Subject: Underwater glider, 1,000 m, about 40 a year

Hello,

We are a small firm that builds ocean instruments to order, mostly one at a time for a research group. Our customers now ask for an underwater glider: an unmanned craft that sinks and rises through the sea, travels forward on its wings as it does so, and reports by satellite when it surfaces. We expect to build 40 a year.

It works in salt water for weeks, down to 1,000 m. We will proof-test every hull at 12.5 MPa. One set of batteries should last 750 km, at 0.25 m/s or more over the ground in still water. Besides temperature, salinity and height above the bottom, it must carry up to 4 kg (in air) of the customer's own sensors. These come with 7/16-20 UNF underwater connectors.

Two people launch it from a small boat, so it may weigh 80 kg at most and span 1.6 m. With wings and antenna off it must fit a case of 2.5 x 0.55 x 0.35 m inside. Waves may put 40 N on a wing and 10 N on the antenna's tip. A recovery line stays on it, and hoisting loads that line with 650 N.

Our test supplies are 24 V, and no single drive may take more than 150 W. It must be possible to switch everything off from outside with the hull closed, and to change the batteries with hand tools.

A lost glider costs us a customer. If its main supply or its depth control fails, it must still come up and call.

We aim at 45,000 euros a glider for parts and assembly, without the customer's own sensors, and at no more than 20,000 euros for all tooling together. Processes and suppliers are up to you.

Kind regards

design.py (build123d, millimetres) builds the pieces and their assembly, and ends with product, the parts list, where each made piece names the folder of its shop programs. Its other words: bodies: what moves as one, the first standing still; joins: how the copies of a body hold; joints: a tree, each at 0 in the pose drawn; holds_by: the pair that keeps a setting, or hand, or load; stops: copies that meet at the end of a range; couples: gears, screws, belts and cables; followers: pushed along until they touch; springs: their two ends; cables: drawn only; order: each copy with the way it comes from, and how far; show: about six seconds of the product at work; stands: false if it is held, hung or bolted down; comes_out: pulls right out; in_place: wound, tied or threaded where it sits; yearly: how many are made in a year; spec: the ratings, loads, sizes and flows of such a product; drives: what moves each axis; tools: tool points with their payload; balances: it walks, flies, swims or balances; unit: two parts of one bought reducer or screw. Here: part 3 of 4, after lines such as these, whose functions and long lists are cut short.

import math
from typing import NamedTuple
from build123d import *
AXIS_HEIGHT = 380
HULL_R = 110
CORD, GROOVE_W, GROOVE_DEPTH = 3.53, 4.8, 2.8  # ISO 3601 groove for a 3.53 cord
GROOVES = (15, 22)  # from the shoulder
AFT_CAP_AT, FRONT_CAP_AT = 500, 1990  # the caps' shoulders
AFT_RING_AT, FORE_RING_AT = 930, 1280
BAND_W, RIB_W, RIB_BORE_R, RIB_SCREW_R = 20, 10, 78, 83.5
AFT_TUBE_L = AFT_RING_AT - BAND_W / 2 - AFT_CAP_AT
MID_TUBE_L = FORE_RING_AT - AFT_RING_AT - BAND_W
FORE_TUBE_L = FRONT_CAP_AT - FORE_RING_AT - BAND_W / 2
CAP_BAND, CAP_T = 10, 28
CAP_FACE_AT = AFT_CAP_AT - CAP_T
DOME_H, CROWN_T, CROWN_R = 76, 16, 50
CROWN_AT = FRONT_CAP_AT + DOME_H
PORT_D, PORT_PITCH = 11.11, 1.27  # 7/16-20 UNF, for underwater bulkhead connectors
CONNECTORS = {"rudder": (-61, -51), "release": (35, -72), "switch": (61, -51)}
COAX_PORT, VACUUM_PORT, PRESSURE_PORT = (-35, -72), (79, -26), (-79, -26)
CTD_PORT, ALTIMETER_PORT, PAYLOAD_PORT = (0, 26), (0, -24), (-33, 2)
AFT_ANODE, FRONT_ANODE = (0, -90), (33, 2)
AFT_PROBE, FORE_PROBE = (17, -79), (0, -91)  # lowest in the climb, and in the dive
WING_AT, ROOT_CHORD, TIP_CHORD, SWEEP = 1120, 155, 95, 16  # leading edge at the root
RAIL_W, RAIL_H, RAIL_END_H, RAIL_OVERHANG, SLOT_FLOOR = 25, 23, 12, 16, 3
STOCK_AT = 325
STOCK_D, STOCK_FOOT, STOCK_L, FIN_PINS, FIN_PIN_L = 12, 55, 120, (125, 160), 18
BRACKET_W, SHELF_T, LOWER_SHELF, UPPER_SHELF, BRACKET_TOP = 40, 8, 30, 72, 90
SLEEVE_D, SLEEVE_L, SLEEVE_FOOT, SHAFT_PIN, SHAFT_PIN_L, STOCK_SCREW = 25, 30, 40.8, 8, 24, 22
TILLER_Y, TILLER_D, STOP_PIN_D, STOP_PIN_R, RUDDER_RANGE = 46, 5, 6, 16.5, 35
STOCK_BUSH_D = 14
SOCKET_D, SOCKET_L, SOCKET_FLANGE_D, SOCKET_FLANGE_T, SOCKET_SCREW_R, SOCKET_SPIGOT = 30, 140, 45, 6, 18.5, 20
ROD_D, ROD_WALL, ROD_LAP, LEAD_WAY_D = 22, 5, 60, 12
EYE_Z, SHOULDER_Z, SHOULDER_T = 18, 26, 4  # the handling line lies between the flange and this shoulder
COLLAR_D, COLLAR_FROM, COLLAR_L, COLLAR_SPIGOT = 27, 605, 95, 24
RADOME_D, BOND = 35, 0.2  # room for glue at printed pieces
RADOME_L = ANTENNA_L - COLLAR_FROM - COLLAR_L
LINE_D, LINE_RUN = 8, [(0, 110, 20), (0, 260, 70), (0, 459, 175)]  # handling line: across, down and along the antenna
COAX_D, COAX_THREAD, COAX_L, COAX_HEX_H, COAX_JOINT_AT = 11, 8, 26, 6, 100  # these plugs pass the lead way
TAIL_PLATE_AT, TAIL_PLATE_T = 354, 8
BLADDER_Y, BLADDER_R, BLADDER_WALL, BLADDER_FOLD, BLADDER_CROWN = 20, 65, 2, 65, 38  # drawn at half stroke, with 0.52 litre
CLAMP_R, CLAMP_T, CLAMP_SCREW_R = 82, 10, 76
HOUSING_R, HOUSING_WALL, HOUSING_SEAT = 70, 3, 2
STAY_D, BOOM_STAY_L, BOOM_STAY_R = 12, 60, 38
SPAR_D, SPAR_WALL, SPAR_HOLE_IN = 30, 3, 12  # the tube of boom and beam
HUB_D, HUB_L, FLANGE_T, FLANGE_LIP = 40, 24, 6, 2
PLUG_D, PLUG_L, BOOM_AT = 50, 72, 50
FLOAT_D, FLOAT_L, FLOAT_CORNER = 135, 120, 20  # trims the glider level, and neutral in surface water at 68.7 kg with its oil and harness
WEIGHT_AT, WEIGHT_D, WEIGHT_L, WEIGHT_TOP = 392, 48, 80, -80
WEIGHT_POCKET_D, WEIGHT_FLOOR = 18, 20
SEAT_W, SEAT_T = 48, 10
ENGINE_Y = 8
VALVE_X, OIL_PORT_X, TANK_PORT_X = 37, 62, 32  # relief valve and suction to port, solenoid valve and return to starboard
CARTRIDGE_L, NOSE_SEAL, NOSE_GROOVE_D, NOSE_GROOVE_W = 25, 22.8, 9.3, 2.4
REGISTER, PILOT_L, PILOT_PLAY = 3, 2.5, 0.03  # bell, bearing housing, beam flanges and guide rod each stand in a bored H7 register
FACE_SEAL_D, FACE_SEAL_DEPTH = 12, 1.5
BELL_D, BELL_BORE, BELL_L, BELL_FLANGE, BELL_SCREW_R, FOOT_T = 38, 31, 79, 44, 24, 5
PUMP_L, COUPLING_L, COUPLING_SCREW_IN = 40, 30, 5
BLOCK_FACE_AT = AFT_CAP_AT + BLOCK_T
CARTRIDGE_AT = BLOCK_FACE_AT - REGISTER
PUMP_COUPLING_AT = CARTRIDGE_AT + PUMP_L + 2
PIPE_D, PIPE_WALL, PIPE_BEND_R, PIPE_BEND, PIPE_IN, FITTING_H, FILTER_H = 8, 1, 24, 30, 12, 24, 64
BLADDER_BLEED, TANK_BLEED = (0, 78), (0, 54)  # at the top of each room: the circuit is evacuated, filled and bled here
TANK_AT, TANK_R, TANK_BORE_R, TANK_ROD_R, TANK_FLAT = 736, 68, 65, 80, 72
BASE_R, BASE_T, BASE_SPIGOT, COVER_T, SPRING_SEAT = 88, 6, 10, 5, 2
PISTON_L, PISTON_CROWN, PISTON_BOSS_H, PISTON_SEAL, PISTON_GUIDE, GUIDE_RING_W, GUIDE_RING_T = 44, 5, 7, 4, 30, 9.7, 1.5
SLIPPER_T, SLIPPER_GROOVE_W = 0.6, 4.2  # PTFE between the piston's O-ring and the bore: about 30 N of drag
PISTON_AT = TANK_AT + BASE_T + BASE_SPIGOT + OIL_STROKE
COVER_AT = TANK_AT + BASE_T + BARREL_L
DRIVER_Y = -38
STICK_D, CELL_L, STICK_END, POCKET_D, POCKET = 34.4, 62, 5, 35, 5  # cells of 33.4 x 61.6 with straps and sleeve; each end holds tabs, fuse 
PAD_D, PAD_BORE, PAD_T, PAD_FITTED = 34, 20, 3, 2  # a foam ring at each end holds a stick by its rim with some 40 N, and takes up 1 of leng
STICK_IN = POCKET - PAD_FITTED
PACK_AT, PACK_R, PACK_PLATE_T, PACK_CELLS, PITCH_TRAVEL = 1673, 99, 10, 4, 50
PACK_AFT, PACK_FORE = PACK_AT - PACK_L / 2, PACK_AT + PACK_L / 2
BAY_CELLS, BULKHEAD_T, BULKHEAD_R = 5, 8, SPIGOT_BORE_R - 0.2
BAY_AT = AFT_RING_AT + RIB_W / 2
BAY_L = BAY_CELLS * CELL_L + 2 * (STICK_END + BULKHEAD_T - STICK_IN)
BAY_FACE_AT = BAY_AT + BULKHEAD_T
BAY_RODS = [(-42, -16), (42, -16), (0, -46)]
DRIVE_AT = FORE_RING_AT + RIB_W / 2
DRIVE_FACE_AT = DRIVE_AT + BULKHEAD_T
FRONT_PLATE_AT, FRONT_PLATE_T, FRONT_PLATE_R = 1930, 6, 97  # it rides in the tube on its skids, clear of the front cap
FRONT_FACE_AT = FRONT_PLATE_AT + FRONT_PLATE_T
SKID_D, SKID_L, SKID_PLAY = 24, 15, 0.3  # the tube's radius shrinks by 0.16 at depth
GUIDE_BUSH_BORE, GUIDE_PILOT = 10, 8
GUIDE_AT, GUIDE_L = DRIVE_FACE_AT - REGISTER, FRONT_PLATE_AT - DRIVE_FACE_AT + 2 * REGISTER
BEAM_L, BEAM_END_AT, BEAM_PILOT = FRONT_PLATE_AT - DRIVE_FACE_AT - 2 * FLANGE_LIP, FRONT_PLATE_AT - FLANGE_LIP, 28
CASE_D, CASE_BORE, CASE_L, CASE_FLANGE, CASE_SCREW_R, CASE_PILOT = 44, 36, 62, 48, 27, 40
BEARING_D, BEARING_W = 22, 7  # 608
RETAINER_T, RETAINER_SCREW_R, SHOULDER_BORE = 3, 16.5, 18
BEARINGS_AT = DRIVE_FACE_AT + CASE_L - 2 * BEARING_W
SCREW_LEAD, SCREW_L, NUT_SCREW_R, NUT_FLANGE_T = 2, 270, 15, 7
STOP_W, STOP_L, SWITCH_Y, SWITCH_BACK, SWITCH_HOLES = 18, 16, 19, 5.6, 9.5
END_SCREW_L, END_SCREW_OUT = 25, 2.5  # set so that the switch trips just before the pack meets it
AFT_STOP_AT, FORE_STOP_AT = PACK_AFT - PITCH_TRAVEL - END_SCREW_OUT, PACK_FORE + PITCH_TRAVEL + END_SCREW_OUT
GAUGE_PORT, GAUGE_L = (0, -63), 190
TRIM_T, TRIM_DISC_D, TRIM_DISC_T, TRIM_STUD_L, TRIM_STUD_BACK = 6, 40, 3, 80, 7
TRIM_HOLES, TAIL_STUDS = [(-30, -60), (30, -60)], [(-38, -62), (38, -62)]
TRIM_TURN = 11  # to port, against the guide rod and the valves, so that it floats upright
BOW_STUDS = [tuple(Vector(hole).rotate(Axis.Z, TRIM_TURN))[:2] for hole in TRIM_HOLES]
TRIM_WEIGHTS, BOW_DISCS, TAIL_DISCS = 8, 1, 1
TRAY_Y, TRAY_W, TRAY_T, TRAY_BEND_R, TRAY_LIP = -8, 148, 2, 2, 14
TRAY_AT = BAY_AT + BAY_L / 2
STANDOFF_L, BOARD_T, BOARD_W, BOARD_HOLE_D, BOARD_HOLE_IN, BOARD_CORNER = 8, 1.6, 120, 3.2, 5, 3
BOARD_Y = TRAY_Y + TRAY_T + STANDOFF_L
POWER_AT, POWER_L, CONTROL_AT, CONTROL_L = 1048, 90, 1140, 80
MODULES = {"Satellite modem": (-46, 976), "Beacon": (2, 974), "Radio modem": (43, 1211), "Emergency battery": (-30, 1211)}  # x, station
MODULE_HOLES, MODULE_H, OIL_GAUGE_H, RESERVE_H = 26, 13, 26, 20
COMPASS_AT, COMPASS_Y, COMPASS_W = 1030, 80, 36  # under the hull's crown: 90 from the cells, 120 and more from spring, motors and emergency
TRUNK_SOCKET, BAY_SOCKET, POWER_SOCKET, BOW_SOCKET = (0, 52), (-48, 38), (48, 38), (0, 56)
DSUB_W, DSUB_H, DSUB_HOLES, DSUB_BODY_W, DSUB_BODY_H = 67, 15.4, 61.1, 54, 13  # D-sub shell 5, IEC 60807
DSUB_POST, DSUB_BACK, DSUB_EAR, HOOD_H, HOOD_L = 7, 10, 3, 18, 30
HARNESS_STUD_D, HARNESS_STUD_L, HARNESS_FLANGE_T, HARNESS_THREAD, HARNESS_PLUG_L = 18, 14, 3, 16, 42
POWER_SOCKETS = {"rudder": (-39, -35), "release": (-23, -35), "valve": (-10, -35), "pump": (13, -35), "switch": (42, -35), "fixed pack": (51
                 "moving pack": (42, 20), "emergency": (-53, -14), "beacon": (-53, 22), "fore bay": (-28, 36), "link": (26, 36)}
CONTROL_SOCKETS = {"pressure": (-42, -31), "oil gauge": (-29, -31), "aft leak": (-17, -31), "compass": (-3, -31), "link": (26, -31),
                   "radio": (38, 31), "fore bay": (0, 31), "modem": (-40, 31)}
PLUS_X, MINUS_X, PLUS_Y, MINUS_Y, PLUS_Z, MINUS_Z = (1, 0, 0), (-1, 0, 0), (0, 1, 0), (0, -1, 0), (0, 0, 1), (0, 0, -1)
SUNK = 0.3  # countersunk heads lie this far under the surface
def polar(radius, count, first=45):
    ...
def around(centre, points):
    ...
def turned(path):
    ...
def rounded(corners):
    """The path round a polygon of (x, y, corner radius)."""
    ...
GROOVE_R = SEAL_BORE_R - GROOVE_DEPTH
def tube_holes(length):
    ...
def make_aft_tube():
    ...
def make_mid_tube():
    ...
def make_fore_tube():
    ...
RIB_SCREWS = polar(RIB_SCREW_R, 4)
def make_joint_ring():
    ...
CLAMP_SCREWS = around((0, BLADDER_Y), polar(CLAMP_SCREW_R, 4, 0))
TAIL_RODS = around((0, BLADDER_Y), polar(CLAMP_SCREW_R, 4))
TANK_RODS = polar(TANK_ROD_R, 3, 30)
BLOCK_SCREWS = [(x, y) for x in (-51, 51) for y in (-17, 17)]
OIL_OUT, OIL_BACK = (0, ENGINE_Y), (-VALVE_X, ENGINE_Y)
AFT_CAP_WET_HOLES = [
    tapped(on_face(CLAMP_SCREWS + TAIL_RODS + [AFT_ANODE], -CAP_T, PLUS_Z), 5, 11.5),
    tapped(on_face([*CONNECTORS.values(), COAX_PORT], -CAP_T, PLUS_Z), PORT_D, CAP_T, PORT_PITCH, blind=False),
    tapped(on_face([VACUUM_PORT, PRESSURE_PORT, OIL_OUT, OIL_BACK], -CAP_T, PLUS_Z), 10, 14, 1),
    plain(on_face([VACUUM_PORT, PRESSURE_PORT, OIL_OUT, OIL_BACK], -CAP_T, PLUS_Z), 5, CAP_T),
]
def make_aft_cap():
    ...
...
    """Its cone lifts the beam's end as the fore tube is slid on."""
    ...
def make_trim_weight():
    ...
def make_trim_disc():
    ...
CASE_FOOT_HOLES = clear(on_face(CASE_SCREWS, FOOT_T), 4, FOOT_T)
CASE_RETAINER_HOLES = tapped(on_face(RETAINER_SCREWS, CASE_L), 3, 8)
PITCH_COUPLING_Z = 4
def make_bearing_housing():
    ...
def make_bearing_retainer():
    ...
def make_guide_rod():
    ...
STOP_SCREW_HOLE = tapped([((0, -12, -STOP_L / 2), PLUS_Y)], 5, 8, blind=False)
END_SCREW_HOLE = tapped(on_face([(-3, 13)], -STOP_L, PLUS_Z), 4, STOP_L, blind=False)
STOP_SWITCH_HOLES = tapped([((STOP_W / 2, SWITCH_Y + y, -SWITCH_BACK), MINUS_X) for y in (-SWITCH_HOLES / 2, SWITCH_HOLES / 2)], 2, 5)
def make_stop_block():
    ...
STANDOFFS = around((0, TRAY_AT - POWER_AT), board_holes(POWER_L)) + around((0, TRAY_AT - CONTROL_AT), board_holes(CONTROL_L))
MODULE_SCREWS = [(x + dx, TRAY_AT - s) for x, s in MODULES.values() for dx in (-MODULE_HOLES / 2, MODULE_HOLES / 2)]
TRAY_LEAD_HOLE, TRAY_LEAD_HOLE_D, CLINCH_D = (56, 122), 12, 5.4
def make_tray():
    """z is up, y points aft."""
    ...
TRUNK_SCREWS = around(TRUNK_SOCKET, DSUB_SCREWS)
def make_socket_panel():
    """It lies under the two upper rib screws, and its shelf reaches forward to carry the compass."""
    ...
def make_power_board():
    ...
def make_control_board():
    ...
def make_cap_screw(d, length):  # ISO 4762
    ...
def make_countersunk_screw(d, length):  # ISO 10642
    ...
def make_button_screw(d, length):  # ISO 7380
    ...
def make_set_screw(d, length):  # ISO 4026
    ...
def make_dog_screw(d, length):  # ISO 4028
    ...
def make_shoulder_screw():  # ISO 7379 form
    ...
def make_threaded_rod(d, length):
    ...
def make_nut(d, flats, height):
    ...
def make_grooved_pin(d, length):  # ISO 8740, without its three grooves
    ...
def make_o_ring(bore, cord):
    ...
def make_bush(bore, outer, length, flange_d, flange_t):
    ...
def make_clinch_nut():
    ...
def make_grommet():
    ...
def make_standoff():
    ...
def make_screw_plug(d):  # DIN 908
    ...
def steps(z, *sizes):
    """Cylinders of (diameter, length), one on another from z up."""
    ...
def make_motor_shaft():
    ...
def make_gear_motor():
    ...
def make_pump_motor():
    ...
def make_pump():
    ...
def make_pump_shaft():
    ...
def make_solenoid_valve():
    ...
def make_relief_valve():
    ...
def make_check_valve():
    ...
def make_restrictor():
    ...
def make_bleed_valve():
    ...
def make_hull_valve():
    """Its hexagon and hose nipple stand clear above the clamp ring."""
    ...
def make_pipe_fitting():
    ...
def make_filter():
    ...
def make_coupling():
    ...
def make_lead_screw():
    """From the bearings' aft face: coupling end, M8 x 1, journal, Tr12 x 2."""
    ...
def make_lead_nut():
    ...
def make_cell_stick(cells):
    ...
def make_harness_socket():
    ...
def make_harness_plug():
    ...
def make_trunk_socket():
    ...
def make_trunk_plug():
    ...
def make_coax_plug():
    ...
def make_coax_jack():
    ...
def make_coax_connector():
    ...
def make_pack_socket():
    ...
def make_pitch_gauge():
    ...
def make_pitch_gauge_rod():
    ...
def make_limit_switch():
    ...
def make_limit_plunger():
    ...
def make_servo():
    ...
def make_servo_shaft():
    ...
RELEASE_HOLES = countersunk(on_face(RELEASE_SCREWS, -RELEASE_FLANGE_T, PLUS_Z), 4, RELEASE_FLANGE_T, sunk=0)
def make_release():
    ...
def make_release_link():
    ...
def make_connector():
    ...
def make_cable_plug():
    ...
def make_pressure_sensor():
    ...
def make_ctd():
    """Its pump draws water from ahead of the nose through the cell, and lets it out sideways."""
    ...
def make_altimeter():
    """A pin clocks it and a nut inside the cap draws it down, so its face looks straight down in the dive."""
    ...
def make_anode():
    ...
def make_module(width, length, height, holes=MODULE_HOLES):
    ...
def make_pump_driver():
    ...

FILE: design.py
def make_guide_ring():
    return sleeve(2 * (GUIDE_GROOVE_R + GUIDE_RING_T), 2 * GUIDE_GROOVE_R, GUIDE_RING_W - 0.2)


def make_aerial():
    r, foot_r, top = COLLAR_SPIGOT / 2 - BOND, LEAD_WAY_D / 2 - BOND, RADOME_L - RADOME_D / 2 - COLLAR_SPIGOT
    return turned([(0, -15), (foot_r, -15), (foot_r, 0), (r, 0), (r, top), (0, top + r, r)])


def make_trim_float():
    bore_r = SPAR_D / 2 + 0.15
    return turned(rounded([(bore_r, 0, 0), (FLOAT_D / 2, 0, 4), (FLOAT_D / 2, FLOAT_L, FLOAT_CORNER), (bore_r, FLOAT_L, 0)]))


def make_handling_line():
    eye_r = (SOCKET_D + LINE_D) / 2
    with BuildPart() as line:
        with BuildLine():
            tail = Spline((0, eye_r + LINE_D, 0), *LINE_RUN)
        with BuildSketch(Plane(origin=tail @ 0, z_dir=tail % 0)):
            Circle(LINE_D / 2)
        sweep()
        Torus(eye_r, LINE_D / 2)
        with Locations((0, eye_r + LINE_D * 0.7, 0)):
            Sphere(LINE_D * 0.9)  # knot
    return line.part


def make_wire_stud():
    with BuildPart() as stud:
        steps(-5, (3, 5), (6, 5))
    return stud.part


# ---------------------------------------------------------------- places

HULL = Location(Plane(origin=(0, 0, AXIS_HEIGHT), x_dir=MINUS_X, z_dir=PLUS_Y))
FORE, AFT, UP, DOWN, STARBOARD, PORT = PLUS_Y, MINUS_Y, PLUS_Z, MINUS_Z, PLUS_X, MINUS_X
CENTRE = [(0, 0)]


def world(x, y, s):
    return [-x, s, AXIS_HEIGHT + y]


def fore(s, points=CENTRE):
    return [HULL * Pos(x, y, s) for x, y in points]


def aft(s, points=CENTRE):
    return [place * Rot(0, 180, 0) for place in fore(s, points)]


def up(s, y, points=CENTRE):
    return [HULL * Pos(0, y, s) * Rot(-90, 0, 0) * Pos(*point) for point in points]


def down(s, y, points=CENTRE):
    return [place * Rot(180, 0, 0) for place in up(s, y, points)]


def seated(places, holes, depth=0):
    """Screws in the holes of placed pieces, with their origin so deep under the mouth."""
    return [place * Location(Plane(origin=Vector(h.at) + Vector(h.along) * depth, z_dir=-Vector(h.along))) for place in places for h in holes]


def on_antenna(z):
    return [HULL * Location(ANTENNA_PLANE) * Pos(0, 0, z)]


def on_flats(couplings):
    """Set screws on the flats of the 8 mm and the 6 mm shaft."""
    return [place * Pos(0, y, z) * Rot(-90, 0, 0) for place in couplings for y, z in ((9, COUPLING_SCREW_IN), (8, COUPLING_L - COUPLING_SCREW_IN))]


BELL_END_AT = BLOCK_FACE_AT + BELL_L
TAIL_FACE_AT = TAIL_PLATE_AT + TAIL_PLATE_T
COAX_JOINT = (0, SPAR_WALL + (COAX_D - SPAR_D) / 2)  # it lies in the boom
BOW_DISCS_AT = FRONT_FACE_AT + TRIM_WEIGHTS * TRIM_T
SHOULDERS = [(AFT_CAP_AT, 1), *[(s + way * BAND_W / 2, way) for s in (AFT_RING_AT, FORE_RING_AT) for way in (-1, 1)], (FRONT_CAP_AT, -1)]
RAILS = [Pos(0, WING_AT, AXIS_HEIGHT) * Rot(0, turn, 0) * Pos(HULL_R, 0, 0) for turn in (0, 180)]

at = {}
at["Aft cap"], at["Front cap"] = fore(AFT_CAP_AT), aft(FRONT_CAP_AT)
at["Joint ring"] = fore(AFT_RING_AT) + fore(FORE_RING_AT)
at["Aft tube"], at["Mid tube"], at["Fore tube"] = (fore(s) for s, way in SHOULDERS if way > 0)
at["Hull seal"] = [fore(s + way * (z + GROOVE_W / 2))[0] for s, way in SHOULDERS for z in GROOVES]
at["Hull screw"] = [p for tube, length in (("Aft tube", AFT_TUBE_L), ("Mid tube", MID_TUBE_L), ("Fore tube", FORE_TUBE_L)) for p in seated(at[tube], tube_holes(length), SUNK)]
at["Nose"], at["Tail fairing"] = fore(FRONT_CAP_AT + CAP_BAND), fore(0)
at["Fairing screw"] = seated(at["Tail fairing"], TAIL_HOLES[0], SUNK) + seated(at["Nose"], NOSE_HOLES[0], SUNK)
at["Starboard rail"], at["Port rail"] = RAILS[:1], RAILS[1:]
at["Rail screw"] = seated(RAILS, RAIL_FOOT_HOLES, SUNK)
at["Wing"] = [rail * Pos(SLOT_FLOOR, 0, 0) for rail in RAILS]
at["Wing screw"] = seated(RAILS[:1], rail_wing_holes(1)[0]) + seated(RAILS[1:], rail_wing_holes(-1)[0])

at["Connector"] = aft(CAP_FACE_AT, [CONNECTORS["rudder"]]) + fore(CROWN_AT, [PAYLOAD_PORT])
at["Release connector"], at["Switch connector"] = (aft(CAP_FACE_AT, [CONNECTORS[name]]) for name in ("release", "switch"))
at["Blanking plug"] = fore(CROWN_AT + 12, [PAYLOAD_PORT])
at["Coax connector"], at["Coax jack"] = aft(CAP_FACE_AT, [COAX_PORT]), aft(COAX_JOINT_AT, [COAX_JOINT])
at["Coax plug"] = aft(CAP_FACE_AT - COAX_HEX_H, [COAX_PORT]) + at["Coax jack"]
at["Cable plug"], at["Release plug"], at["Switch plug"] = ([place] for place in aft(CAP_FACE_AT - 12, CONNECTORS.values()))
at["Vacuum seal"], at["Hull valve"] = aft(CAP_FACE_AT, [VACUUM_PORT]), aft(CAP_FACE_AT - 1.5, [VACUUM_PORT])
at["Pressure sensor"] = aft(CAP_FACE_AT, [PRESSURE_PORT])
at["CTD"], at["Altimeter"], at["Altimeter nut"] = fore(CROWN_AT, [CTD_PORT]), fore(CROWN_AT, [ALTIMETER_PORT]), aft(CROWN_AT - CROWN_T, [ALTIMETER_PORT])
at["Anode"] = aft(CAP_FACE_AT, [AFT_ANODE]) + fore(CROWN_AT, [FRONT_ANODE])  # on seats masked bare
at["Anode screw"] = [place * Pos(0, 0, 8) for place in at["Anode"]]
at["Leak probe"] = fore(AFT_CAP_AT, [AFT_PROBE]) + fore(FRONT_FACE_AT, [FORE_PROBE])
at["Probe screw"] = [place * Pos(0, 0, 5) for place in at["Leak probe"]]

at["Valve block"] = fore(AFT_CAP_AT, [OIL_OUT])
at["Face seal"] = fore(AFT_CAP_AT + FACE_SEAL_DEPTH / 2, [OIL_OUT, OIL_BACK])
at["Block screw"] = fore(BLOCK_FACE_AT, around(OIL_OUT, BLOCK_SCREWS))
at["Gallery seal"], at["Gallery plug"] = seated(at["Valve block"], GALLERY_PLUG_HOLES), seated(at["Valve block"], GALLERY_PLUG_HOLES, -1)
at["Solenoid valve"], at["Pump"], at["Relief valve"] = ([place] for place in fore(CARTRIDGE_AT, around(OIL_OUT, CAVITIES)))
at["Mouth seal"], at["Nose seal"] = (fore(CARTRIDGE_AT - depth, around(OIL_OUT, CAVITIES)) for depth in (1.1, NOSE_SEAL))
at["Pump bell"], at["Pump shaft"] = fore(BLOCK_FACE_AT, [OIL_OUT]), fore(CARTRIDGE_AT + PUMP_L, [OIL_OUT])
at["Check valve"], at["Restrictor"] = aft(CAP_FACE_AT, [OIL_OUT]), aft(CAP_FACE_AT, [OIL_BACK])
at["Bleed valve"] = fore(AFT_CAP_AT, [BLADDER_BLEED]) + aft(TANK_AT, [TANK_BLEED])
at["Bell screw"] = seated(at["Pump bell"], BELL_FOOT_HOLES)

at["Pump motor"] = at["Pump motor shaft"] = aft(BELL_END_AT, [OIL_OUT])
at["Pump motor screw"] = aft(BELL_END_AT - FOOT_T, around(OIL_OUT, MOTOR_SCREWS))
at["Coupling"] = aft(PUMP_COUPLING_AT + COUPLING_L, [OIL_OUT]) + fore(DRIVE_FACE_AT + PITCH_COUPLING_Z, [SCREW_WAY])
at["Coupling screw"] = on_flats(at["Coupling"])
at["Filter"] = fore(BLOCK_FACE_AT, [(-OIL_PORT_X, ENGINE_Y)])
at["Pipe fitting"] = fore(BLOCK_FACE_AT, [(OIL_PORT_X, ENGINE_Y)]) + aft(TANK_AT, TANK_PORTS)
at["Return pipe"] = fore(BLOCK_FACE_AT + FILTER_H - PIPE_IN, [(-OIL_PORT_X, ENGINE_Y)])
at["Suction pipe"] = [place * Rot(0, 0, 180) for place in fore(BLOCK_FACE_AT + FITTING_H - PIPE_IN, [(OIL_PORT_X, ENGINE_Y)])]
at["Stay stud"], at["Tank stay"] = fore(AFT_CAP_AT + 10, TANK_RODS), fore(AFT_CAP_AT, TANK_RODS)
at["Tank base"], at["Tank barrel"], at["Tank piston"], at["Tank cover"] = fore(TANK_AT), fore(TANK_AT + BASE_T), fore(PISTON_AT), fore(COVER_AT)
at["Tank seal"], at["Piston seal"] = fore(TANK_AT + BASE_GROOVE + GROOVE_W / 2), fore(PISTON_AT + PISTON_SEAL + SLIPPER_GROOVE_W / 2)
at["Slipper ring"] = fore(PISTON_AT + PISTON_SEAL + 0.1)
at["Guide ring"] = fore(PISTON_AT + PISTON_GUIDE + 0.1)
at["Tank spring"] = fore(PISTON_AT + PISTON_CROWN)
at["Wire stud"] = fore(PISTON_AT + PISTON_CROWN + PISTON_BOSS_H)
at["Tank rod"], at["Tank nut"] = fore(TANK_AT + 170, TANK_RODS), fore(COVER_AT + COVER_T, TANK_RODS)
at["Oil gauge"], at["Oil gauge screw"] = fore(COVER_AT + COVER_T), aft(COVER_AT + SPRING_SEAT, OIL_GAUGE_SCREWS)
at["Pump driver"], at["Driver screw"] = aft(TANK_AT, [(0, DRIVER_Y)]), aft(TANK_AT - 3, DRIVER_SCREWS)
at["Bladder"] = at["Clamp ring"] = aft(CAP_FACE_AT, [(0, BLADDER_Y)])
at["Clamp screw"] = aft(CAP_FACE_AT - CLAMP_T, CLAMP_SCREWS)
at["Bladder housing"] = aft(CAP_FACE_AT - CLAMP_T + HOUSING_SEAT, [(0, BLADDER_Y)])

at["Tail plate"] = fore(TAIL_PLATE_AT)
at["Tail rod"] = aft(CAP_FACE_AT - 130, TAIL_RODS)
at["Tail nut"] = aft(CAP_FACE_AT - CLAMP_T, TAIL_RODS) + aft(TAIL_PLATE_AT, TAIL_RODS)
at["Boom stay"], at["Boom flange"] = aft(TAIL_PLATE_AT, BOOM_STAYS), aft(TAIL_PLATE_AT - BOOM_STAY_L)
at["Stay screw"] = fore(TAIL_FACE_AT, BOOM_STAYS) + seated(at["Boom flange"], BOOM_FLANGE_HOLES)
at["Boom"], at["Tail plug"] = fore(BOOM_AT), fore(0)
at["Trim float"] = aft(TAIL_PLATE_AT - BOOM_STAY_L - HUB_L)
at["Plug screw"] = seated(at["Tail plug"], PLUG_SIDE_HOLES)
at["Antenna socket"], at["Antenna rod"] = on_antenna(0), on_antenna(SOCKET_L - ROD_LAP)
at["Antenna collar"], at["Radome"] = on_antenna(COLLAR_FROM), on_antenna(COLLAR_FROM + COLLAR_L)
at["Aerial"] = on_antenna(COLLAR_FROM + COLLAR_L + COLLAR_SPIGOT)
at["Handling line"] = on_antenna(EYE_Z)
at["Socket screw"] = seated(at["Antenna socket"], SOCKET_HOLES)
at["Rudder bracket"] = at["Fin"] = up(STOCK_AT, 0)
at["Tail screw"] = fore(TAIL_FACE_AT, BRACKET_SCREWS) + aft(TAIL_PLATE_AT, SEAT_SCREWS)
at["Servo"] = at["Servo shaft"] = up(STOCK_AT, LOWER_SHELF)
at["Servo screw"] = down(STOCK_AT, LOWER_SHELF - 4, SERVO_SCREWS)
at["Stock bush"] = down(STOCK_AT, UPPER_SHELF) + up(STOCK_AT, BRACKET_TOP)
at["Stop pin"] = up(STOCK_AT, LOWER_SHELF, STOP_PINS)
at["Rudder sleeve"], at["Rudder stock"] = up(STOCK_AT, SLEEVE_FOOT), up(STOCK_AT, STOCK_FOOT)
at["Tiller pin"] = seated(at["Rudder sleeve"], TILLER_HOLE, 8)
at["Sleeve screw"], at["Shaft pin"] = seated(at["Rudder sleeve"], SLEEVE_CROSS_HOLE), seated(at["Rudder sleeve"], SHAFT_PIN_HOLE, (SLEEVE_D + SHAFT_PIN_L) / 2)
at["Fin pin"] = seated(at["Fin"], FIN_PIN_HOLES, STOCK_D + FIN_PIN_L / 2)
at["Weight seat"], at["Drop weight"] = down(WEIGHT_AT, WEIGHT_TOP + SEAT_T), down(WEIGHT_AT, WEIGHT_TOP)
at["Release"] = up(WEIGHT_AT, WEIGHT_TOP)
at["Release screw"] = seated(at["Release"], RELEASE_HOLES)
at["Release link"] = at["Weight spring"] = up(WEIGHT_AT, WEIGHT_TOP - WEIGHT_FLOOR)

at["Bay plate"] = fore(BAY_AT) + aft(BAY_AT + BAY_L)
at["Rib screw"] = fore(BAY_FACE_AT + TRAY_T, RIB_SCREWS[:2]) + fore(BAY_FACE_AT, RIB_SCREWS[2:]) + fore(DRIVE_FACE_AT, RIB_SCREWS)
at["Bay cells"], at["Bay spacer"] = fore(BAY_FACE_AT - STICK_IN, BAY_STICKS), fore(BAY_FACE_AT, BAY_RODS)
at["Socket panel"], at["Compass"] = fore(BAY_FACE_AT), up(COMPASS_AT, COMPASS_Y)
at["Trunk socket"], at["Trunk plug"] = aft(BAY_FACE_AT, [TRUNK_SOCKET]), aft(BAY_FACE_AT - DSUB_POST, [TRUNK_SOCKET])
at["Panel screw"], at["Jack screw"] = fore(BAY_FACE_AT + TRAY_T, TRUNK_SCREWS), aft(BAY_FACE_AT - DSUB_POST - DSUB_EAR, TRUNK_SCREWS)
at["Bay rod"], at["Bay nut"] = fore(BAY_AT + BAY_L + 10, BAY_RODS), aft(BAY_AT, BAY_RODS) + fore(BAY_AT + BAY_L, BAY_RODS)
at["Tray"] = up(TRAY_AT, TRAY_Y)
at["Tray screw"] = aft(BAY_AT, TRAY_SCREWS) + fore(BAY_AT + BAY_L, TRAY_SCREWS)
at["Tray nut"] = [place * Pos(0, 0, -BULKHEAD_T - TRAY_T) * Rot(180, 0, 0) for place in at["Tray screw"]]
at["Grommet"] = up(TRAY_AT, TRAY_Y, [TRAY_LEAD_HOLE])
at["Standoff"] = up(TRAY_AT, TRAY_Y + TRAY_T, STANDOFFS)
at["Power board"], at["Control board"] = up(POWER_AT, BOARD_Y), up(CONTROL_AT, BOARD_Y)
at["Board screw"] = up(TRAY_AT, BOARD_Y + BOARD_T, STANDOFFS)
at["Deck screw"] = down(TRAY_AT, TRAY_Y, STANDOFFS + MODULE_SCREWS) + down(COMPASS_AT, COMPASS_Y - TRAY_T, OIL_GAUGE_SCREWS)
at.update({name: up(s, TRAY_Y + TRAY_T, [(x, 0)]) for name, (x, s) in MODULES.items()})

at["Drive plate"], at["Front plate"] = fore(DRIVE_AT), fore(FRONT_PLATE_AT)
at["Beam flange"], at["Beam"] = fore(DRIVE_FACE_AT) + aft(FRONT_PLATE_AT), fore(DRIVE_FACE_AT + FLANGE_LIP)
at["Flange screw"] = seated(at["Beam flange"], BEAM_FLANGE_HOLES)
at["Hub screw"] = seated(at["Beam flange"] + at["Boom flange"], HUB_HOLES)
at["Guide rod"] = fore(GUIDE_AT, [GUIDE_WAY])
at["Guide screw"] = aft(DRIVE_AT, [GUIDE_WAY]) + fore(FRONT_PLATE_AT + FRONT_PLATE_T, [GUIDE_WAY])
at["Gear motor"] = at["Gear motor shaft"] = fore(DRIVE_AT, [SCREW_WAY])
at["Gear motor screw"] = fore(DRIVE_FACE_AT - REGISTER, GEAR_SCREWS)
at["Bearing housing"], at["Bearing retainer"] = fore(DRIVE_FACE_AT, [SCREW_WAY]), fore(DRIVE_FACE_AT + CASE_L, [SCREW_WAY])
at["Housing screw"] = seated(at["Bearing housing"], CASE_FOOT_HOLES)
at["Retainer screw"] = seated(at["Bearing housing"], CASE_RETAINER_HOLES, -RETAINER_T)
at["Lead screw"], at["Bearing spacer"] = fore(BEARINGS_AT, [SCREW_WAY]), aft(BEARINGS_AT, [SCREW_WAY])
at["Inner ring"] = at["Outer ring"] = fore(BEARINGS_AT + BEARING_W, [SCREW_WAY]) + fore(BEARINGS_AT, [SCREW_WAY])
at["Lock nut"] = aft(BEARINGS_AT - 3, [SCREW_WAY]) + aft(BEARINGS_AT - 7, [SCREW_WAY])
at["Pack plate"] = fore(PACK_AFT) + aft(PACK_FORE)
at["Pack cells"], at["Pack spacer"] = fore(PACK_AFT + PACK_PLATE_T - STICK_IN, PACK_STICKS), fore(PACK_AFT + PACK_PLATE_T, PACK_RODS)
at["Pack pad"] = [plate * Pos(x, y, PACK_PLATE_T - POCKET) for plate in at["Pack plate"] for x, y in PACK_STICKS]
at["Bay pad"] = [plate * Pos(x, y, BULKHEAD_T - POCKET) for plate in at["Bay plate"] for x, y in BAY_STICKS]
at["Pack rod"], at["Pack nut"] = fore(PACK_AT + 145, PACK_RODS), aft(PACK_AFT, PACK_RODS) + fore(PACK_FORE, PACK_RODS)
at["Beam bush"], at["Guide bush"] = aft(PACK_AFT) + fore(PACK_FORE), aft(PACK_AFT, [GUIDE_WAY]) + fore(PACK_FORE, [GUIDE_WAY])
at["Lead nut"], at["Lead nut screw"] = aft(PACK_AFT, [SCREW_WAY]), aft(PACK_AFT - NUT_FLANGE_T, NUT_SCREWS)
at["Pack socket"], at["Socket nut"] = aft(PACK_AFT, [LEAD_WAY]), fore(PACK_AFT + PACK_PLATE_T, [LEAD_WAY])
at["Pitch gauge"], at["Pitch gauge rod"], at["Gauge nut"] = fore(DRIVE_FACE_AT, [GAUGE_PORT]), aft(PACK_AFT, [GAUGE_PORT]), aft(DRIVE_AT, [GAUGE_PORT])
at["Stop block"] = fore(AFT_STOP_AT, [GUIDE_WAY]) + aft(FORE_STOP_AT, [GUIDE_WAY])
at["End screw"], at["End nut"] = (seated(at["Stop block"], END_SCREW_HOLE, depth) for depth in (STOP_L + END_SCREW_OUT - END_SCREW_L, 0))
at["Stop screw"] = seated(at["Stop block"], STOP_SCREW_HOLE, -0.4)
at["Limit switch"] = at["Limit plunger"] = [place * Location(Plane((STOP_W / 2, SWITCH_Y, -SWITCH_BACK), PLUS_Y, PLUS_X)) for place in at["Stop block"]]
at["Switch screw"] = seated(at["Stop block"], STOP_SWITCH_HOLES, -6.4)
at["Skid"], at["Skid screw"] = aft(FRONT_PLATE_AT, SKIDS), aft(FRONT_PLATE_AT - SKID_L, SKIDS)
at["Socket holder"] = aft(BEAM_END_AT)
at["Harness socket"], at["Power socket"] = aft(DRIVE_AT, [BAY_SOCKET]) + fore(FRONT_FACE_AT, [BOW_SOCKET]) + fore(BEAM_END_AT), aft(DRIVE_AT, [POWER_SOCKET])
at["Harness nut"] = fore(DRIVE_FACE_AT, [BAY_SOCKET, POWER_SOCKET]) + aft(FRONT_PLATE_AT, [BOW_SOCKET])
at["Harness plug"], at["Power plug"] = ([place * Pos(0, 0, HARNESS_FLANGE_T) for place in at[name]] for name in ("Harness socket", "Power socket"))
at["Trim weight"] = [fore(FRONT_FACE_AT + k * TRIM_T)[0] * Rot(0, 0, TRIM_TURN) for k in range(TRIM_WEIGHTS)]
at["Trim disc"] = [*[p for k in range(BOW_DISCS) for p in fore(BOW_DISCS_AT + k * TRIM_DISC_T, BOW_STUDS)],
                   *[p for k in range(TAIL_DISCS) for p in aft(TAIL_PLATE_AT - k * TRIM_DISC_T, TAIL_STUDS)]]
at["Trim stud"] = aft(FRONT_PLATE_AT - TRIM_STUD_BACK, BOW_STUDS) + fore(TAIL_FACE_AT + TRIM_STUD_BACK, TAIL_STUDS)
at["Stud nut"] = aft(FRONT_PLATE_AT, BOW_STUDS) + fore(TAIL_FACE_AT, TAIL_STUDS)
at["Trim nut"] = fore(BOW_DISCS_AT + BOW_DISCS * TRIM_DISC_T, BOW_STUDS) + aft(TAIL_PLATE_AT - TAIL_DISCS * TRIM_DISC_T, TAIL_STUDS)


def copies(places, piece):
    return [place * piece for place in places]


if __name__ == "__main__":
    assembly = Compound(children=[
        *copies(at["Aft cap"], make_aft_cap()),  # Aft cap
        *copies(at["Front cap"], make_front_cap()),  # Front cap
        *copies(at["Joint ring"], make_joint_ring()),  # Joint ring
        *copies(at["Aft tube"], make_aft_tube()),  # Aft tube
        *copies(at["Mid tube"], make_mid_tube()),  # Mid tube
        *copies(at["Fore tube"], make_fore_tube()),  # Fore tube
        *copies(at["Hull seal"], make_o_ring(2 * GROOVE_R, CORD)),  # Hull seal
        *copies(at["Hull screw"], make_countersunk_screw(5, 14)),  # Hull screw
        *copies(at["Nose"], make_nose()),  # Nose
        *copies(at["Tail fairing"], make_tail_fairing()),  # Tail fairing
        *copies(at["Fairing screw"], make_countersunk_screw(4, 12)),  # Fairing screw
        *copies(at["Starboard rail"], make_starboard_rail()),  # Starboard rail
        *copies(at["Port rail"], make_port_rail()),  # Port rail
        *copies(at["Rail screw"], make_countersunk_screw(6, 25)),  # Rail screw
        *copies(at["Wing"], make_wing()),  # Wing
        *copies(at["Wing screw"], make_countersunk_screw(6, 25)),  # Wing screw
        *copies(at["Connector"], make_connector()),  # Connector
        *copies(at["Release connector"], make_connector()),  # Release connector
        *copies(at["Switch connector"], make_connector()),  # Switch connector
        *copies(at["Cable plug"], make_cable_plug()),  # Cable plug
        *copies(at["Release plug"], make_cable_plug()),  # Release plug
        *copies(at["Switch plug"], make_cable_plug()),  # Switch plug
        *copies(at["Blanking plug"], make_cable_plug()),  # Blanking plug
        *copies(at["Coax connector"], make_coax_connector()),  # Coax connector
        *copies(at["Coax plug"], make_coax_plug()),  # Coax plug
        *copies(at["Coax jack"], make_coax_jack()),  # Coax jack
        *copies(at["Vacuum seal"], sleeve(16, 10.7, 1.5)),  # Vacuum seal
        *copies(at["Hull valve"], make_hull_valve()),  # Hull valve
        *copies(at["Pressure sensor"], make_pressure_sensor()),  # Pressure sensor
        *copies(at["CTD"], make_ctd()),  # CTD
        *copies(at["Altimeter"], make_altimeter()),  # Altimeter
        *copies(at["Altimeter nut"], make_nut(PORT_D, 17, 6)),  # Altimeter nut
        *copies(at["Anode"], make_anode()),  # Anode
        *copies(at["Anode screw"], make_cap_screw(5, 16)),  # Anode screw
        *copies(at["Leak probe"], sleeve(12, 3.4, 5)),  # Leak probe
        *copies(at["Probe screw"], make_cap_screw(3, 10)),  # Probe screw
        *copies(at["Valve block"], make_valve_block()),  # Valve block
        *copies(at["Face seal"], make_o_ring(8, 2)),  # Face seal
        *copies(at["Block screw"], make_cap_screw(5, 50)),  # Block screw
        *copies(at["Gallery seal"], sleeve(11.5, 8.2, 1)),  # Gallery seal
        *copies(at["Gallery plug"], make_screw_plug(8)),  # Gallery plug
        *copies(at["Pump"], make_pump()),  # Pump
        *copies(at["Pump bell"], make_pump_bell()),  # Pump bell
        *copies(at["Pump shaft"], make_pump_shaft()),  # Pump shaft
        *copies(at["Solenoid valve"], make_solenoid_valve()),  # Solenoid valve
        *copies(at["Relief valve"], make_relief_valve()),  # Relief valve
        *copies(at["Mouth seal"], make_o_ring(17.3, 2.2)),  # Mouth seal
        *copies(at["Nose seal"], make_o_ring(9, 1.8)),  # Nose seal
        *copies(at["Check valve"], make_check_valve()),  # Check valve
        *copies(at["Restrictor"], make_restrictor()),  # Restrictor
        *copies(at["Bleed valve"], make_bleed_valve()),  # Bleed valve
        *copies(at["Bell screw"], make_cap_screw(4, 12)),  # Bell screw
        *copies(at["Pump motor"], make_pump_motor()),  # Pump motor
        *copies(at["Pump motor shaft"], make_motor_shaft()),  # Pump motor shaft
        *copies(at["Pump motor screw"], make_cap_screw(3, 10)),  # Pump motor screw
        *copies(at["Coupling"], make_coupling()),  # Coupling
        *copies(at["Coupling screw"], make_set_screw(4, 6)),  # Coupling screw
        *copies(at["Filter"], make_filter()),  # Filter
        *copies(at["Pipe fitting"], make_pipe_fitting()),  # Pipe fitting
        *copies(at["Return pipe"], make_return_pipe()),  # Return pipe
        *copies(at["Suction pipe"], make_suction_pipe()),  # Suction pipe
        *copies(at["Stay stud"], make_threaded_rod(6, 20)),  # Stay stud
        *copies(at["Tank stay"], make_tank_stay()),  # Tank stay
        *copies(at["Tank base"], make_tank_base()),  # Tank base
        *copies(at["Tank barrel"], make_tank_barrel()),  # Tank barrel
        *copies(at["Tank piston"], make_tank_piston()),  # Tank piston
        *copies(at["Tank cover"], make_tank_cover()),  # Tank cover
        *copies(at["Tank seal"], make_o_ring(124, CORD)),  # Tank seal
        *copies(at["Piston seal"], make_o_ring(122, CORD)),  # Piston seal
        *copies(at["Slipper ring"], sleeve(2 * TANK_BORE_R, 2 * (TANK_BORE_R - SLIPPER_T), SLIPPER_GROOVE_W - 0.2)),  # Slipper ring
        *copies(at["Guide ring"], make_guide_ring()),  # Guide ring
        *copies(at["Tank spring"], make_tank_spring()),  # Tank spring
        *copies(at["Wire stud"], make_wire_stud()),  # Wire stud
        *copies(at["Tank rod"], make_threaded_rod(6, 180)),  # Tank rod
        *copies(at["Tank nut"], make_nut(6, 10, 5.2)),  # Tank nut
        *copies(at["Oil gauge"], make_module(40, 40, OIL_GAUGE_H)),  # Oil gauge
        *copies(at["Oil gauge screw"], make_cap_screw(3, 8)),  # Oil gauge screw
        *copies(at["Pump driver"], make_pump_driver()),  # Pump driver
        *copies(at["Driver screw"], make_cap_screw(3, 10)),  # Driver screw
        *copies(at["Bladder"], make_bladder()),  # Bladder
        *copies(at["Clamp ring"], make_clamp_ring()),  # Clamp ring
        *copies(at["Clamp screw"], make_cap_screw(5, 20)),  # Clamp screw
        *copies(at["Bladder housing"], make_bladder_housing()),  # Bladder housing
        *copies(at["Tail plate"], make_tail_plate()),  # Tail plate
        *copies(at["Tail rod"], make_threaded_rod(5, 140)),  # Tail rod
        *copies(at["Tail nut"], make_nut(5, 8, 4.7)),  # Tail nut
        *copies(at["Boom stay"], make_boom_stay()),  # Boom stay
        *copies(at["Boom flange"], make_boom_flange()),  # Boom flange
        *copies(at["Stay screw"], make_button_screw(6, 16)),  # Stay screw
        *copies(at["Boom"], make_boom()),  # Boom
        *copies(at["Trim float"], make_trim_float()),  # Trim float
        *copies(at["Tail plug"], make_tail_plug()),  # Tail plug
        *copies(at["Plug screw"], make_button_screw(5, 12)),  # Plug screw
        *copies(at["Antenna socket"], make_antenna_socket()),  # Antenna socket
        *copies(at["Antenna rod"], make_antenna_rod()),  # Antenna rod
        *copies(at["Antenna collar"], make_antenna_collar()),  # Antenna collar
        *copies(at["Radome"], make_radome()),  # Radome
        *copies(at["Aerial"], make_aerial()),  # Aerial
        *copies(at["Handling line"], make_handling_line()),  # Handling line
        *copies(at["Socket screw"], make_cap_screw(3, 12)),  # Socket screw
        *copies(at["Rudder bracket"], make_rudder_bracket()),  # Rudder bracket
        *copies(at["Fin"], make_fin()),  # Fin
        *copies(at["Tail screw"], make_button_screw(5, 16)),  # Tail screw
        *copies(at["Servo"], make_servo()),  # Servo
        *copies(at["Servo shaft"], make_servo_shaft()),  # Servo shaft
        *copies(at["Servo screw"], make_cap_screw(3, 10)),  # Servo screw
        *copies(at["Stock bush"], make_bush(STOCK_D, STOCK_BUSH_D, 9, 20, 1)),  # Stock bush
        *copies(at["Stop pin"], make_grooved_pin(STOP_PIN_D, 20)),  # Stop pin
        *copies(at["Rudder sleeve"], make_rudder_sleeve()),  # Rudder sleeve
        *copies(at["Rudder stock"], make_rudder_stock()),  # Rudder stock
        *copies(at["Tiller pin"], make_grooved_pin(TILLER_D, 14)),  # Tiller pin
        *copies(at["Sleeve screw"], make_shoulder_screw()),  # Sleeve screw
        *copies(at["Shaft pin"], sleeve(3, 1.8, SHAFT_PIN_L)),  # Shaft pin
        *copies(at["Fin pin"], sleeve(3, 1.8, FIN_PIN_L)),  # Fin pin
        *copies(at["Weight seat"], make_weight_seat()),  # Weight seat
        *copies(at["Drop weight"], make_drop_weight()),  # Drop weight
        *copies(at["Release"], make_release()),  # Release
        *copies(at["Release link"], make_release_link()),  # Release link
        *copies(at["Release screw"], make_countersunk_screw(4, 12)),  # Release screw
        *copies(at["Weight spring"], make_weight_spring()),  # Weight spring
        *copies(at["Bay plate"], make_bay_plate()),  # Bay plate
        *copies(at["Rib screw"], make_cap_screw(4, 20)),  # Rib screw
        *copies(at["Bay cells"], make_cell_stick(BAY_CELLS)),  # Bay cells
        *copies(at["Bay pad"], sleeve(PAD_D, PAD_BORE, PAD_T)),  # Bay pad
        *copies(at["Bay spacer"], make_bay_spacer()),  # Bay spacer
        *copies(at["Bay rod"], make_threaded_rod(5, 350)),  # Bay rod
        *copies(at["Bay nut"], make_nut(5, 8, 4.7)),  # Bay nut
        *copies(at["Tray"], make_tray()),  # Tray
        *copies(at["Tray screw"], make_cap_screw(4, 14)),  # Tray screw
        *copies(at["Tray nut"], make_clinch_nut()),  # Tray nut
        *copies(at["Grommet"], make_grommet()),  # Grommet
        *copies(at["Standoff"], make_standoff()),  # Standoff
        *copies(at["Power board"], make_power_board()),  # Power board
        *copies(at["Control board"], make_control_board()),  # Control board
        *copies(at["Board screw"], make_cap_screw(3, 5)),  # Board screw
        *copies(at["Deck screw"], make_button_screw(3, 6)),  # Deck screw
        *copies(at["Socket panel"], make_socket_panel()),  # Socket panel
        *copies(at["Trunk socket"], make_trunk_socket()),  # Trunk socket
        *copies(at["Panel screw"], make_cap_screw(3, 5)),  # Panel screw
        *copies(at["Trunk plug"], make_trunk_plug()),  # Trunk plug
        *copies(at["Jack screw"], make_cap_screw(3, 6)),  # Jack screw
        *copies(at["Compass"], make_module(COMPASS_W, COMPASS_W, MODULE_H)),  # Compass
        *copies(at["Satellite modem"], make_module(44, 46, MODULE_H)),  # Satellite modem
        *copies(at["Radio modem"], make_module(40, 46, MODULE_H)),  # Radio modem
        *copies(at["Beacon"], make_module(36, 40, MODULE_H)),  # Beacon
        *copies(at["Emergency battery"], make_module(72, 38, RESERVE_H)),  # Emergency battery
        *copies(at["Drive plate"], make_drive_plate()),  # Drive plate
        *copies(at["Front plate"], make_front_plate()),  # Front plate
        *copies(at["Beam flange"], make_beam_flange()),  # Beam flange
        *copies(at["Beam"], make_beam()),  # Beam
        *copies(at["Flange screw"], make_cap_screw(4, 12)),  # Flange screw
        *copies(at["Hub screw"], make_button_screw(5, 8)),  # Hub screw
        *copies(at["Guide rod"], make_guide_rod()),  # Guide rod
        *copies(at["Guide screw"], make_cap_screw(4, 14)),  # Guide screw
        *copies(at["Gear motor"], make_gear_motor()),  # Gear motor

        *copies(at["Gear motor shaft"], make_motor_shaft()),  # Gear motor shaft
        *copies(at["Gear motor screw"], make_cap_screw(3, 10)),  # Gear motor screw
        *copies(at["Bearing housing"], make_bearing_housing()),  # Bearing housing
        *copies(at["Bearing retainer"], make_bearing_retainer()),  # Bearing retainer
        *copies(at["Housing screw"], make_cap_screw(4, 12)),  # Housing screw
        *copies(at["Retainer screw"], make_cap_screw(3, 10)),  # Retainer screw
        *copies(at["Lead screw"], make_lead_screw()),  # Lead screw
        *copies(at["Bearing spacer"], sleeve(12, 8.2, 3)),  # Bearing spacer
        *copies(at["Inner ring"], sleeve(12.5, 8, BEARING_W)),  # Inner ring
        *copies(at["Outer ring"], sleeve(BEARING_D, 12.6, BEARING_W)),  # Outer ring
        *copies(at["Lock nut"], make_nut(8, 13, 4)),  # Lock nut
        *copies(at["Pack plate"], make_pack_plate()),  # Pack plate
        *copies(at["Pack cells"], make_cell_stick(PACK_CELLS)),  # Pack cells
        *copies(at["Pack pad"], sleeve(PAD_D, PAD_BORE, PAD_T)),  # Pack pad
        *copies(at["Pack spacer"], make_pack_spacer()),  # Pack spacer
        *copies(at["Pack rod"], make_threaded_rod(5, 290)),  # Pack rod
        *copies(at["Pack nut"], make_nut(5, 8, 4.7)),  # Pack nut
        *copies(at["Beam bush"], make_bush(SPAR_D, BEAM_BUSH_D, 26, 42, 2)),  # Beam bush
        *copies(at["Guide bush"], make_bush(GUIDE_BUSH_BORE, 12, 10, 18, 1)),  # Guide bush
        *copies(at["Lead nut"], make_lead_nut()),  # Lead nut
        *copies(at["Lead nut screw"], make_cap_screw(4, 12)),  # Lead nut screw
        *copies(at["Pack socket"], make_pack_socket()),  # Pack socket
        *copies(at["Socket nut"], make_nut(12, 15, 4)),  # Socket nut
        *copies(at["Pitch gauge"], make_pitch_gauge()),  # Pitch gauge
        *copies(at["Pitch gauge rod"], make_pitch_gauge_rod()),  # Pitch gauge rod
        *copies(at["Gauge nut"], make_nut(5, 8, 4.7)),  # Gauge nut
        *copies(at["Stop block"], make_stop_block()),  # Stop block
        *copies(at["Stop screw"], make_dog_screw(5, 10)),  # Stop screw
        *copies(at["End screw"], make_set_screw(4, END_SCREW_L)),  # End screw
        *copies(at["End nut"], make_nut(4, 7, 3.2)),  # End nut
        *copies(at["Limit switch"], make_limit_switch()),  # Limit switch
        *copies(at["Limit plunger"], make_limit_plunger()),  # Limit plunger
        *copies(at["Switch screw"], make_cap_screw(2, 10)),  # Switch screw
        *copies(at["Skid"], make_skid()),  # Skid
        *copies(at["Skid screw"], make_cap_screw(5, 20)),  # Skid screw
        *copies(at["Harness socket"], make_harness_socket()),  # Harness socket
        *copies(at["Harness nut"], make_nut(HARNESS_STUD_D, 22, 3)),  # Harness nut
        *copies(at["Harness plug"], make_harness_plug()),  # Harness plug
        *copies(at["Socket holder"], make_socket_holder()),  # Socket holder
        *copies(at["Power socket"], make_harness_socket()),  # Power socket
        *copies(at["Power plug"], make_harness_plug()),  # Power plug
        *copies(at["Trim weight"], make_trim_weight()),  # Trim weight
        *copies(at["Trim disc"], make_trim_disc()),  # Trim disc
        *copies(at["Trim stud"], make_threaded_rod(6, TRIM_STUD_L)),  # Trim stud
        *copies(at["Stud nut"], make_nut(6, 10, 5.2)),  # Stud nut
        *copies(at["Trim nut"], make_nut(6, 10, 5.2)),  # Trim nut
    ])


# ---------------------------------------------------------------- the product

ALUMINIUM, STAINLESS, LAMINATE, ACETAL = "aluminium 6061-T6", "stainless steel 316", "phenolic laminate", "acetal (POM)"
SHEET_ALUMINIUM = "aluminium 5052-H32"
YELLOW, WHITE, RED, BLACK, ANODISED, HARD = "#f6dc1e paint", "#f4f5f2 paint", "#d8363a paint", "#1c2026 paint", "anodised aluminium", "black anodised aluminium"
YELLOW_PLASTIC = YELLOW.replace("paint", "plastic")


def made(name, material, finish, *holes, **more):
    """holes: tapped ones, such as those that take a tie rod or a trim stud."""
    threads = [{"male": False, "d": h.d, "pitch": h.pitch, "from": h.at, "to": Vector(h.at) + Vector(h.along) * h.depth} for group in holes for h in group]
    return {name: {"folder": name.lower().replace(" ", "_"), "material": material, "finish": finish, **({"threads": threads} if threads else {}), **more}}


def a4(size):
    return {"bought": size, "material": STAINLESS, "finish": "stainless steel"}


def unit(name, material, finish, grams, *threads, **more):
    return {"bought": name, "material": material, "finish": finish, "grams": grams, **({"threads": list(threads)} if threads else {}), **more}


def stud(d, pitch, length, neck=0):
    return {"male": True, "d": d, "pitch": pitch, "from": [0, 0, -neck], "to": [0, 0, -length]}


def nose_thread(d, z):
    return {"male": True, "d": d, "pitch": 0.75, "from": [0, 0, z], "to": [0, 0, z + 7]}


def nut_thread(d, pitch, length):
    return {"male": False, "d": d, "pitch": pitch, "from": [0, 0, 0], "to": [0, 0, length]}


def m3_holes(points, z):
    return [{"male": False, "d": 3, "pitch": 0.5, "from": [x, y, 0], "to": [x, y, z]} for x, y in points]


def bush(size, grams):
    return unit(f"flanged plain bush {size}, plastic", "filled pa6 with solid lubricant", "dark grey plastic", grams)


def each(name, first=1, last=None):
    return [f"{name}-{k}" for k in range(first, (last or len(at[name])) + 1)]


def every(*names):
    return [copy for name in names for copy in each(name)]


def put(what, way=None, travel=40):
    names = what if isinstance(what, list) else each(what) if what in at else [what]
    return {"put": names, "from": way, "travel": travel} if way else {"put": names}


def driven(name, first=1, last=None, travel=30):
    """One step a copy, each along its own axis."""
    return [put(copy, [round(v, 6) for v in Plane(place).z_dir], travel) for copy, place in zip(each(name, first, last), at[name][first - 1:])]


def group(name, *order):
    return {"group": name, "steps": list(order)}


def route(d, corners, body="hull"):
    """Points and directions along straight runs between corners in hull coordinates, with a bend at each."""
    points = [Vector(world(*corner)) for corner in corners]
    ways = [(b - a).normalized() for a, b in zip(points, points[1:])]
    through = [(points[0], ways[0])]
    for corner, before, after in zip(points[1:], ways, ways[1:]):
        run = max(3.5 * d * math.tan(math.acos(before.dot(after)) / 2), d)
        through += [(corner - before * run, before), (corner + after * run, after)]
    return [[body, [round(v, 2) for v in point], [round(v, 3) for v in way]] for point, way in [*through, (points[-1], ways[-1])]]


def cable(d, colour, *corners):
    return {"d": d, "finish": f"{colour} rubber", "through": route(d, corners)}


def power(socket, y):
    """Up from a socket of the power board to the height y."""
    x, s = POWER_SOCKETS[socket]
    return [(x, BOARD_Y + BOARD_T, POWER_AT + s), (x, y, POWER_AT + s)]


def control(socket, y):
    x, s = CONTROL_SOCKETS[socket]
    return [(x, BOARD_Y + BOARD_T, CONTROL_AT + s), (x, y, CONTROL_AT + s)]


def onto(module, dx, ds, y, height=MODULE_H):
    """Down from the height y to a module's lid."""
    x, s = MODULES[module]
    return [(x + dx, y, s + ds), (x + dx, TRAY_Y + TRAY_T + height, s + ds)]


def over_tank(lane):
    return [(lane, TANK_FLAT + 5, COVER_AT - 6), (lane, TANK_FLAT + 5, TANK_AT - 16)]


def to_cap(x, port, depth=15):
    """Down beside the pump motor, and into a port of the aft cap."""
    return [(x, 58, BELL_END_AT + 65), (x, -42, BELL_END_AT - 8), (*port, BLOCK_FACE_AT + 20), (*port, AFT_CAP_AT - depth)]


def wet(connector, s):
    return [(*CONNECTORS[connector], CAP_FACE_AT - 46), (*CONNECTORS[connector], s)]


def coil(r, s0, s1, first, last, centre=(0, 0)):
    """Slack: points on a helix along the hull, between two angles."""
    way = 1 if last > first else -1
    return [["hull", world(*around(centre, polar(r, 1, a))[0], s0 + (s1 - s0) * (a - first) / (last - first))] for a in range(first, last + way, 45 * way)]


def trunk_loop(row, level, first=165):
    """From the hood of the aft joint's plug round the oil gauge, which lets the joint open by 200. The leads lie three by three."""
    s = BAY_FACE_AT - DSUB_POST - HOOD_L + 4 + 5 * level
    return [["hull", world(DSUB_BODY_W / 2, TRUNK_SOCKET[1] + 5 * row, s), PORT], *coil(60 + 5 * row, s, s, 390, first)]


def aft_lead(d, colour, row, level, *corners):
    loop = trunk_loop(row, level)
    rise = [["hull", world(*polar(78 + 5 * row, 1, a)[0], loop[0][1][1])] for a in ((125, 100) if row > 0 else (125,))]
    return {"d": d, "finish": f"{colour} rubber", "through": loop + rise + route(d, corners)}


def trunk_socket(x):
    """Into the contacts of the panel's socket."""
    return [(x, TRUNK_SOCKET[1], BAY_FACE_AT + DSUB_BACK + 10), (x, TRUNK_SOCKET[1], BAY_FACE_AT + DSUB_BACK)]


def mid_lead(d, colour, corners, socket, dx=0, back=0):
    """From a board to its plug on the drive plate, by a coil that lets the joint open by 150."""
    (x, y), r, side = socket, 18, 1 if socket[0] > 0 else -1
    s0, s1, first, last = DRIVE_AT - 105 - back, DRIVE_AT - 73 - back, 270 + 60 * side, 270 + 690 * side
    centre = around(socket, polar(r * math.sqrt(2), 1, 90 + 15 * side))[0]
    start, end = around(centre, polar(r, 1, first) + polar(r, 1, last))
    into_plug = route(d, [(*end, s1), (x + dx, y, s1), (x + dx, y, DRIVE_AT - HARNESS_FLANGE_T - HARNESS_PLUG_L)])
    return {"d": d, "finish": f"{colour} rubber", "through": [*route(d, [*corners, (x, y, s0), (*start, s0)])[:-1], *coil(r, s0, s1, first, last, centre)[1:-1], *into_plug[1:]]}


def bay_socket(dx, dy, ahead):
    """Forward from the contacts of the drive plate's socket."""
    x, y = BAY_SOCKET
    return [(x + dx, y + dy, DRIVE_AT + HARNESS_STUD_L), (x + dx, y + dy, DRIVE_FACE_AT + ahead)]


def behind_plate(dx, dy, ahead, end):
    """From that socket back through the lead window, and across behind the drive plate."""
    x, y = LEAD_WINDOW[0] + dx, LEAD_WINDOW[1] - dy
    return [*bay_socket(dx, dy, ahead), (x, y, DRIVE_FACE_AT + ahead), (x, y, DRIVE_AT - 10), (*end, DRIVE_AT - 10)]


def in_beam(dx, dy, ahead, lane):
    return [*behind_plate(dx, dy, ahead, lane), (*lane, BEAM_END_AT - HARNESS_STUD_L)]


def beam_plug(lane, ahead, end):
    """Forward from the plug in the beam's end, and across."""
    s = BEAM_END_AT + HARNESS_FLANGE_T + HARNESS_PLUG_L
    return [(*lane, s), (*lane, s + ahead), (*end, s + ahead)]


def bow_lead(dx, r, last, port, stud_l=13):
    """From the bow's plug to a port of the front cap, with a turn of slack in the dome."""
    start = world(BOW_SOCKET[0] + dx, BOW_SOCKET[1], FRONT_FACE_AT + HARNESS_FLANGE_T + HARNESS_PLUG_L)
    end = route(3, [(*port, CROWN_AT - stud_l - 5), (*port, CROWN_AT - stud_l)])
    return {"d": 3, "finish": "grey rubber", "through": [["hull", start, FORE], *coil(r, FRONT_CAP_AT + 19, FRONT_CAP_AT + 33, 135, last), *end]}


def links(sticks, s, body):
    """Leads that join neighbouring sticks in series, in the hollows between them."""
    leads = []
    for a, b in zip(map(Vector, sticks), map(Vector, sticks[1:])):
        reach = (b - a).normalized() * STICK_D / 2
        ends = a + reach.rotate(Axis.Z, -30), b - reach.rotate(Axis.Z, 30)
        leads.append({"d": 2, "finish": "red rubber", "through": route(2, [(p.X, p.Y, s) for p in ends], body)})
    return leads


GEAR_MOTOR = "dc motor with 51:1 planetary gearbox and encoder, 36 x 115, 24 V 1 A, 110 rpm, 1.5 N m"
PUMP_MOTOR = "brushless motor 40 mm, 24 V 150 W, 3090 rpm, 0.4 N m, Hall sensors"
PUMP = "cartridge piston pump 0.1 mL/rev, 200 bar, M20x1.5, with seals"
SERVO = "oil-filled subsea servo actuator 24 V 5 W, 300:1, 2 N m, absolute angle sensor, shaft seal"
LEAD_SCREW = "lead screw Tr12x2 x 310 with machined end and bronze flange nut"
PITCH_GAUGE = "linear potentiometer 150 mm, 10k, 5 V"
LIMIT_SWITCH = "limit microswitch with pin plunger, 20 x 10, 30 V 5 A"
RELEASE = "burn-wire release actuator 12 V 1 A, flanged, with keyed M6 link"
CELL_PAD = unit("self-adhesive silicone foam washer 34 x 20 x 3", "foam", "grey foam", 0.6)
STICK = "lithium thionyl chloride battery pack, sleeved stick of {} welded D cells in parallel, 3.6 V {} Ah, with insulating end caps, side leads, 8 A fuse, protection diode and thermistor"
AERIAL_FOOT = ANTENNA_PLANE.from_local_coords((0, 0, COLLAR_FROM + COLLAR_L + COLLAR_SPIGOT - 15))
SOCKET_MOUTH = ANTENNA_PLANE.from_local_coords((0, 0, -SOCKET_SPIGOT - 2))

product = {
    "name": "Underwater glider",
    "yearly": 40,
    "pieces": {
        **made("Aft tube", ALUMINIUM, YELLOW, inside=HARD), **made("Mid tube", ALUMINIUM, YELLOW, inside=HARD), **made("Fore tube", ALUMINIUM, YELLOW, inside=HARD),
        **made("Joint ring", ALUMINIUM, YELLOW), **made("Aft cap", ALUMINIUM, YELLOW, AFT_CAP_WET_HOLES[0]), **made("Front cap", ALUMINIUM, YELLOW),
        **made("Nose", "HDPE", YELLOW_PLASTIC), **made("Tail fairing", "HDPE", YELLOW_PLASTIC),
        **made("Wing", LAMINATE, WHITE), **made("Starboard rail", ALUMINIUM, YELLOW), **made("Port rail", ALUMINIUM, YELLOW), **made("Fin", "PA12", WHITE),
        **made("Rudder stock", STAINLESS, "stainless steel"), **made("Rudder sleeve", STAINLESS, "stainless steel"), **made("Rudder bracket", ALUMINIUM, HARD),
        **made("Tail plate", ALUMINIUM, HARD, TAIL_STUD_HOLES), **made("Boom stay", ALUMINIUM, HARD), **made("Boom flange", ALUMINIUM, HARD), **made("Boom", ALUMINIUM, HARD),
        **made("Tail plug", ALUMINIUM, YELLOW), **made("Antenna socket", ALUMINIUM, RED), **made("Antenna rod", LAMINATE, "#e6e1d6 paint"),
        **made("Antenna collar", "PA12", RED), **made("Radome", "PA12", BLACK),
        **made("Bladder", "rubber NBR", "black rubber"), **made("Clamp ring", ALUMINIUM, HARD), **made("Bladder housing", ALUMINIUM, HARD),
        **made("Weight seat", ALUMINIUM, HARD), **made("Drop weight", STAINLESS, "stainless steel"), **made("Weight spring", "stainless steel 304", "stainless steel"),
        **made("Valve block", ALUMINIUM, ANODISED), **made("Pump bell", ALUMINIUM, ANODISED),
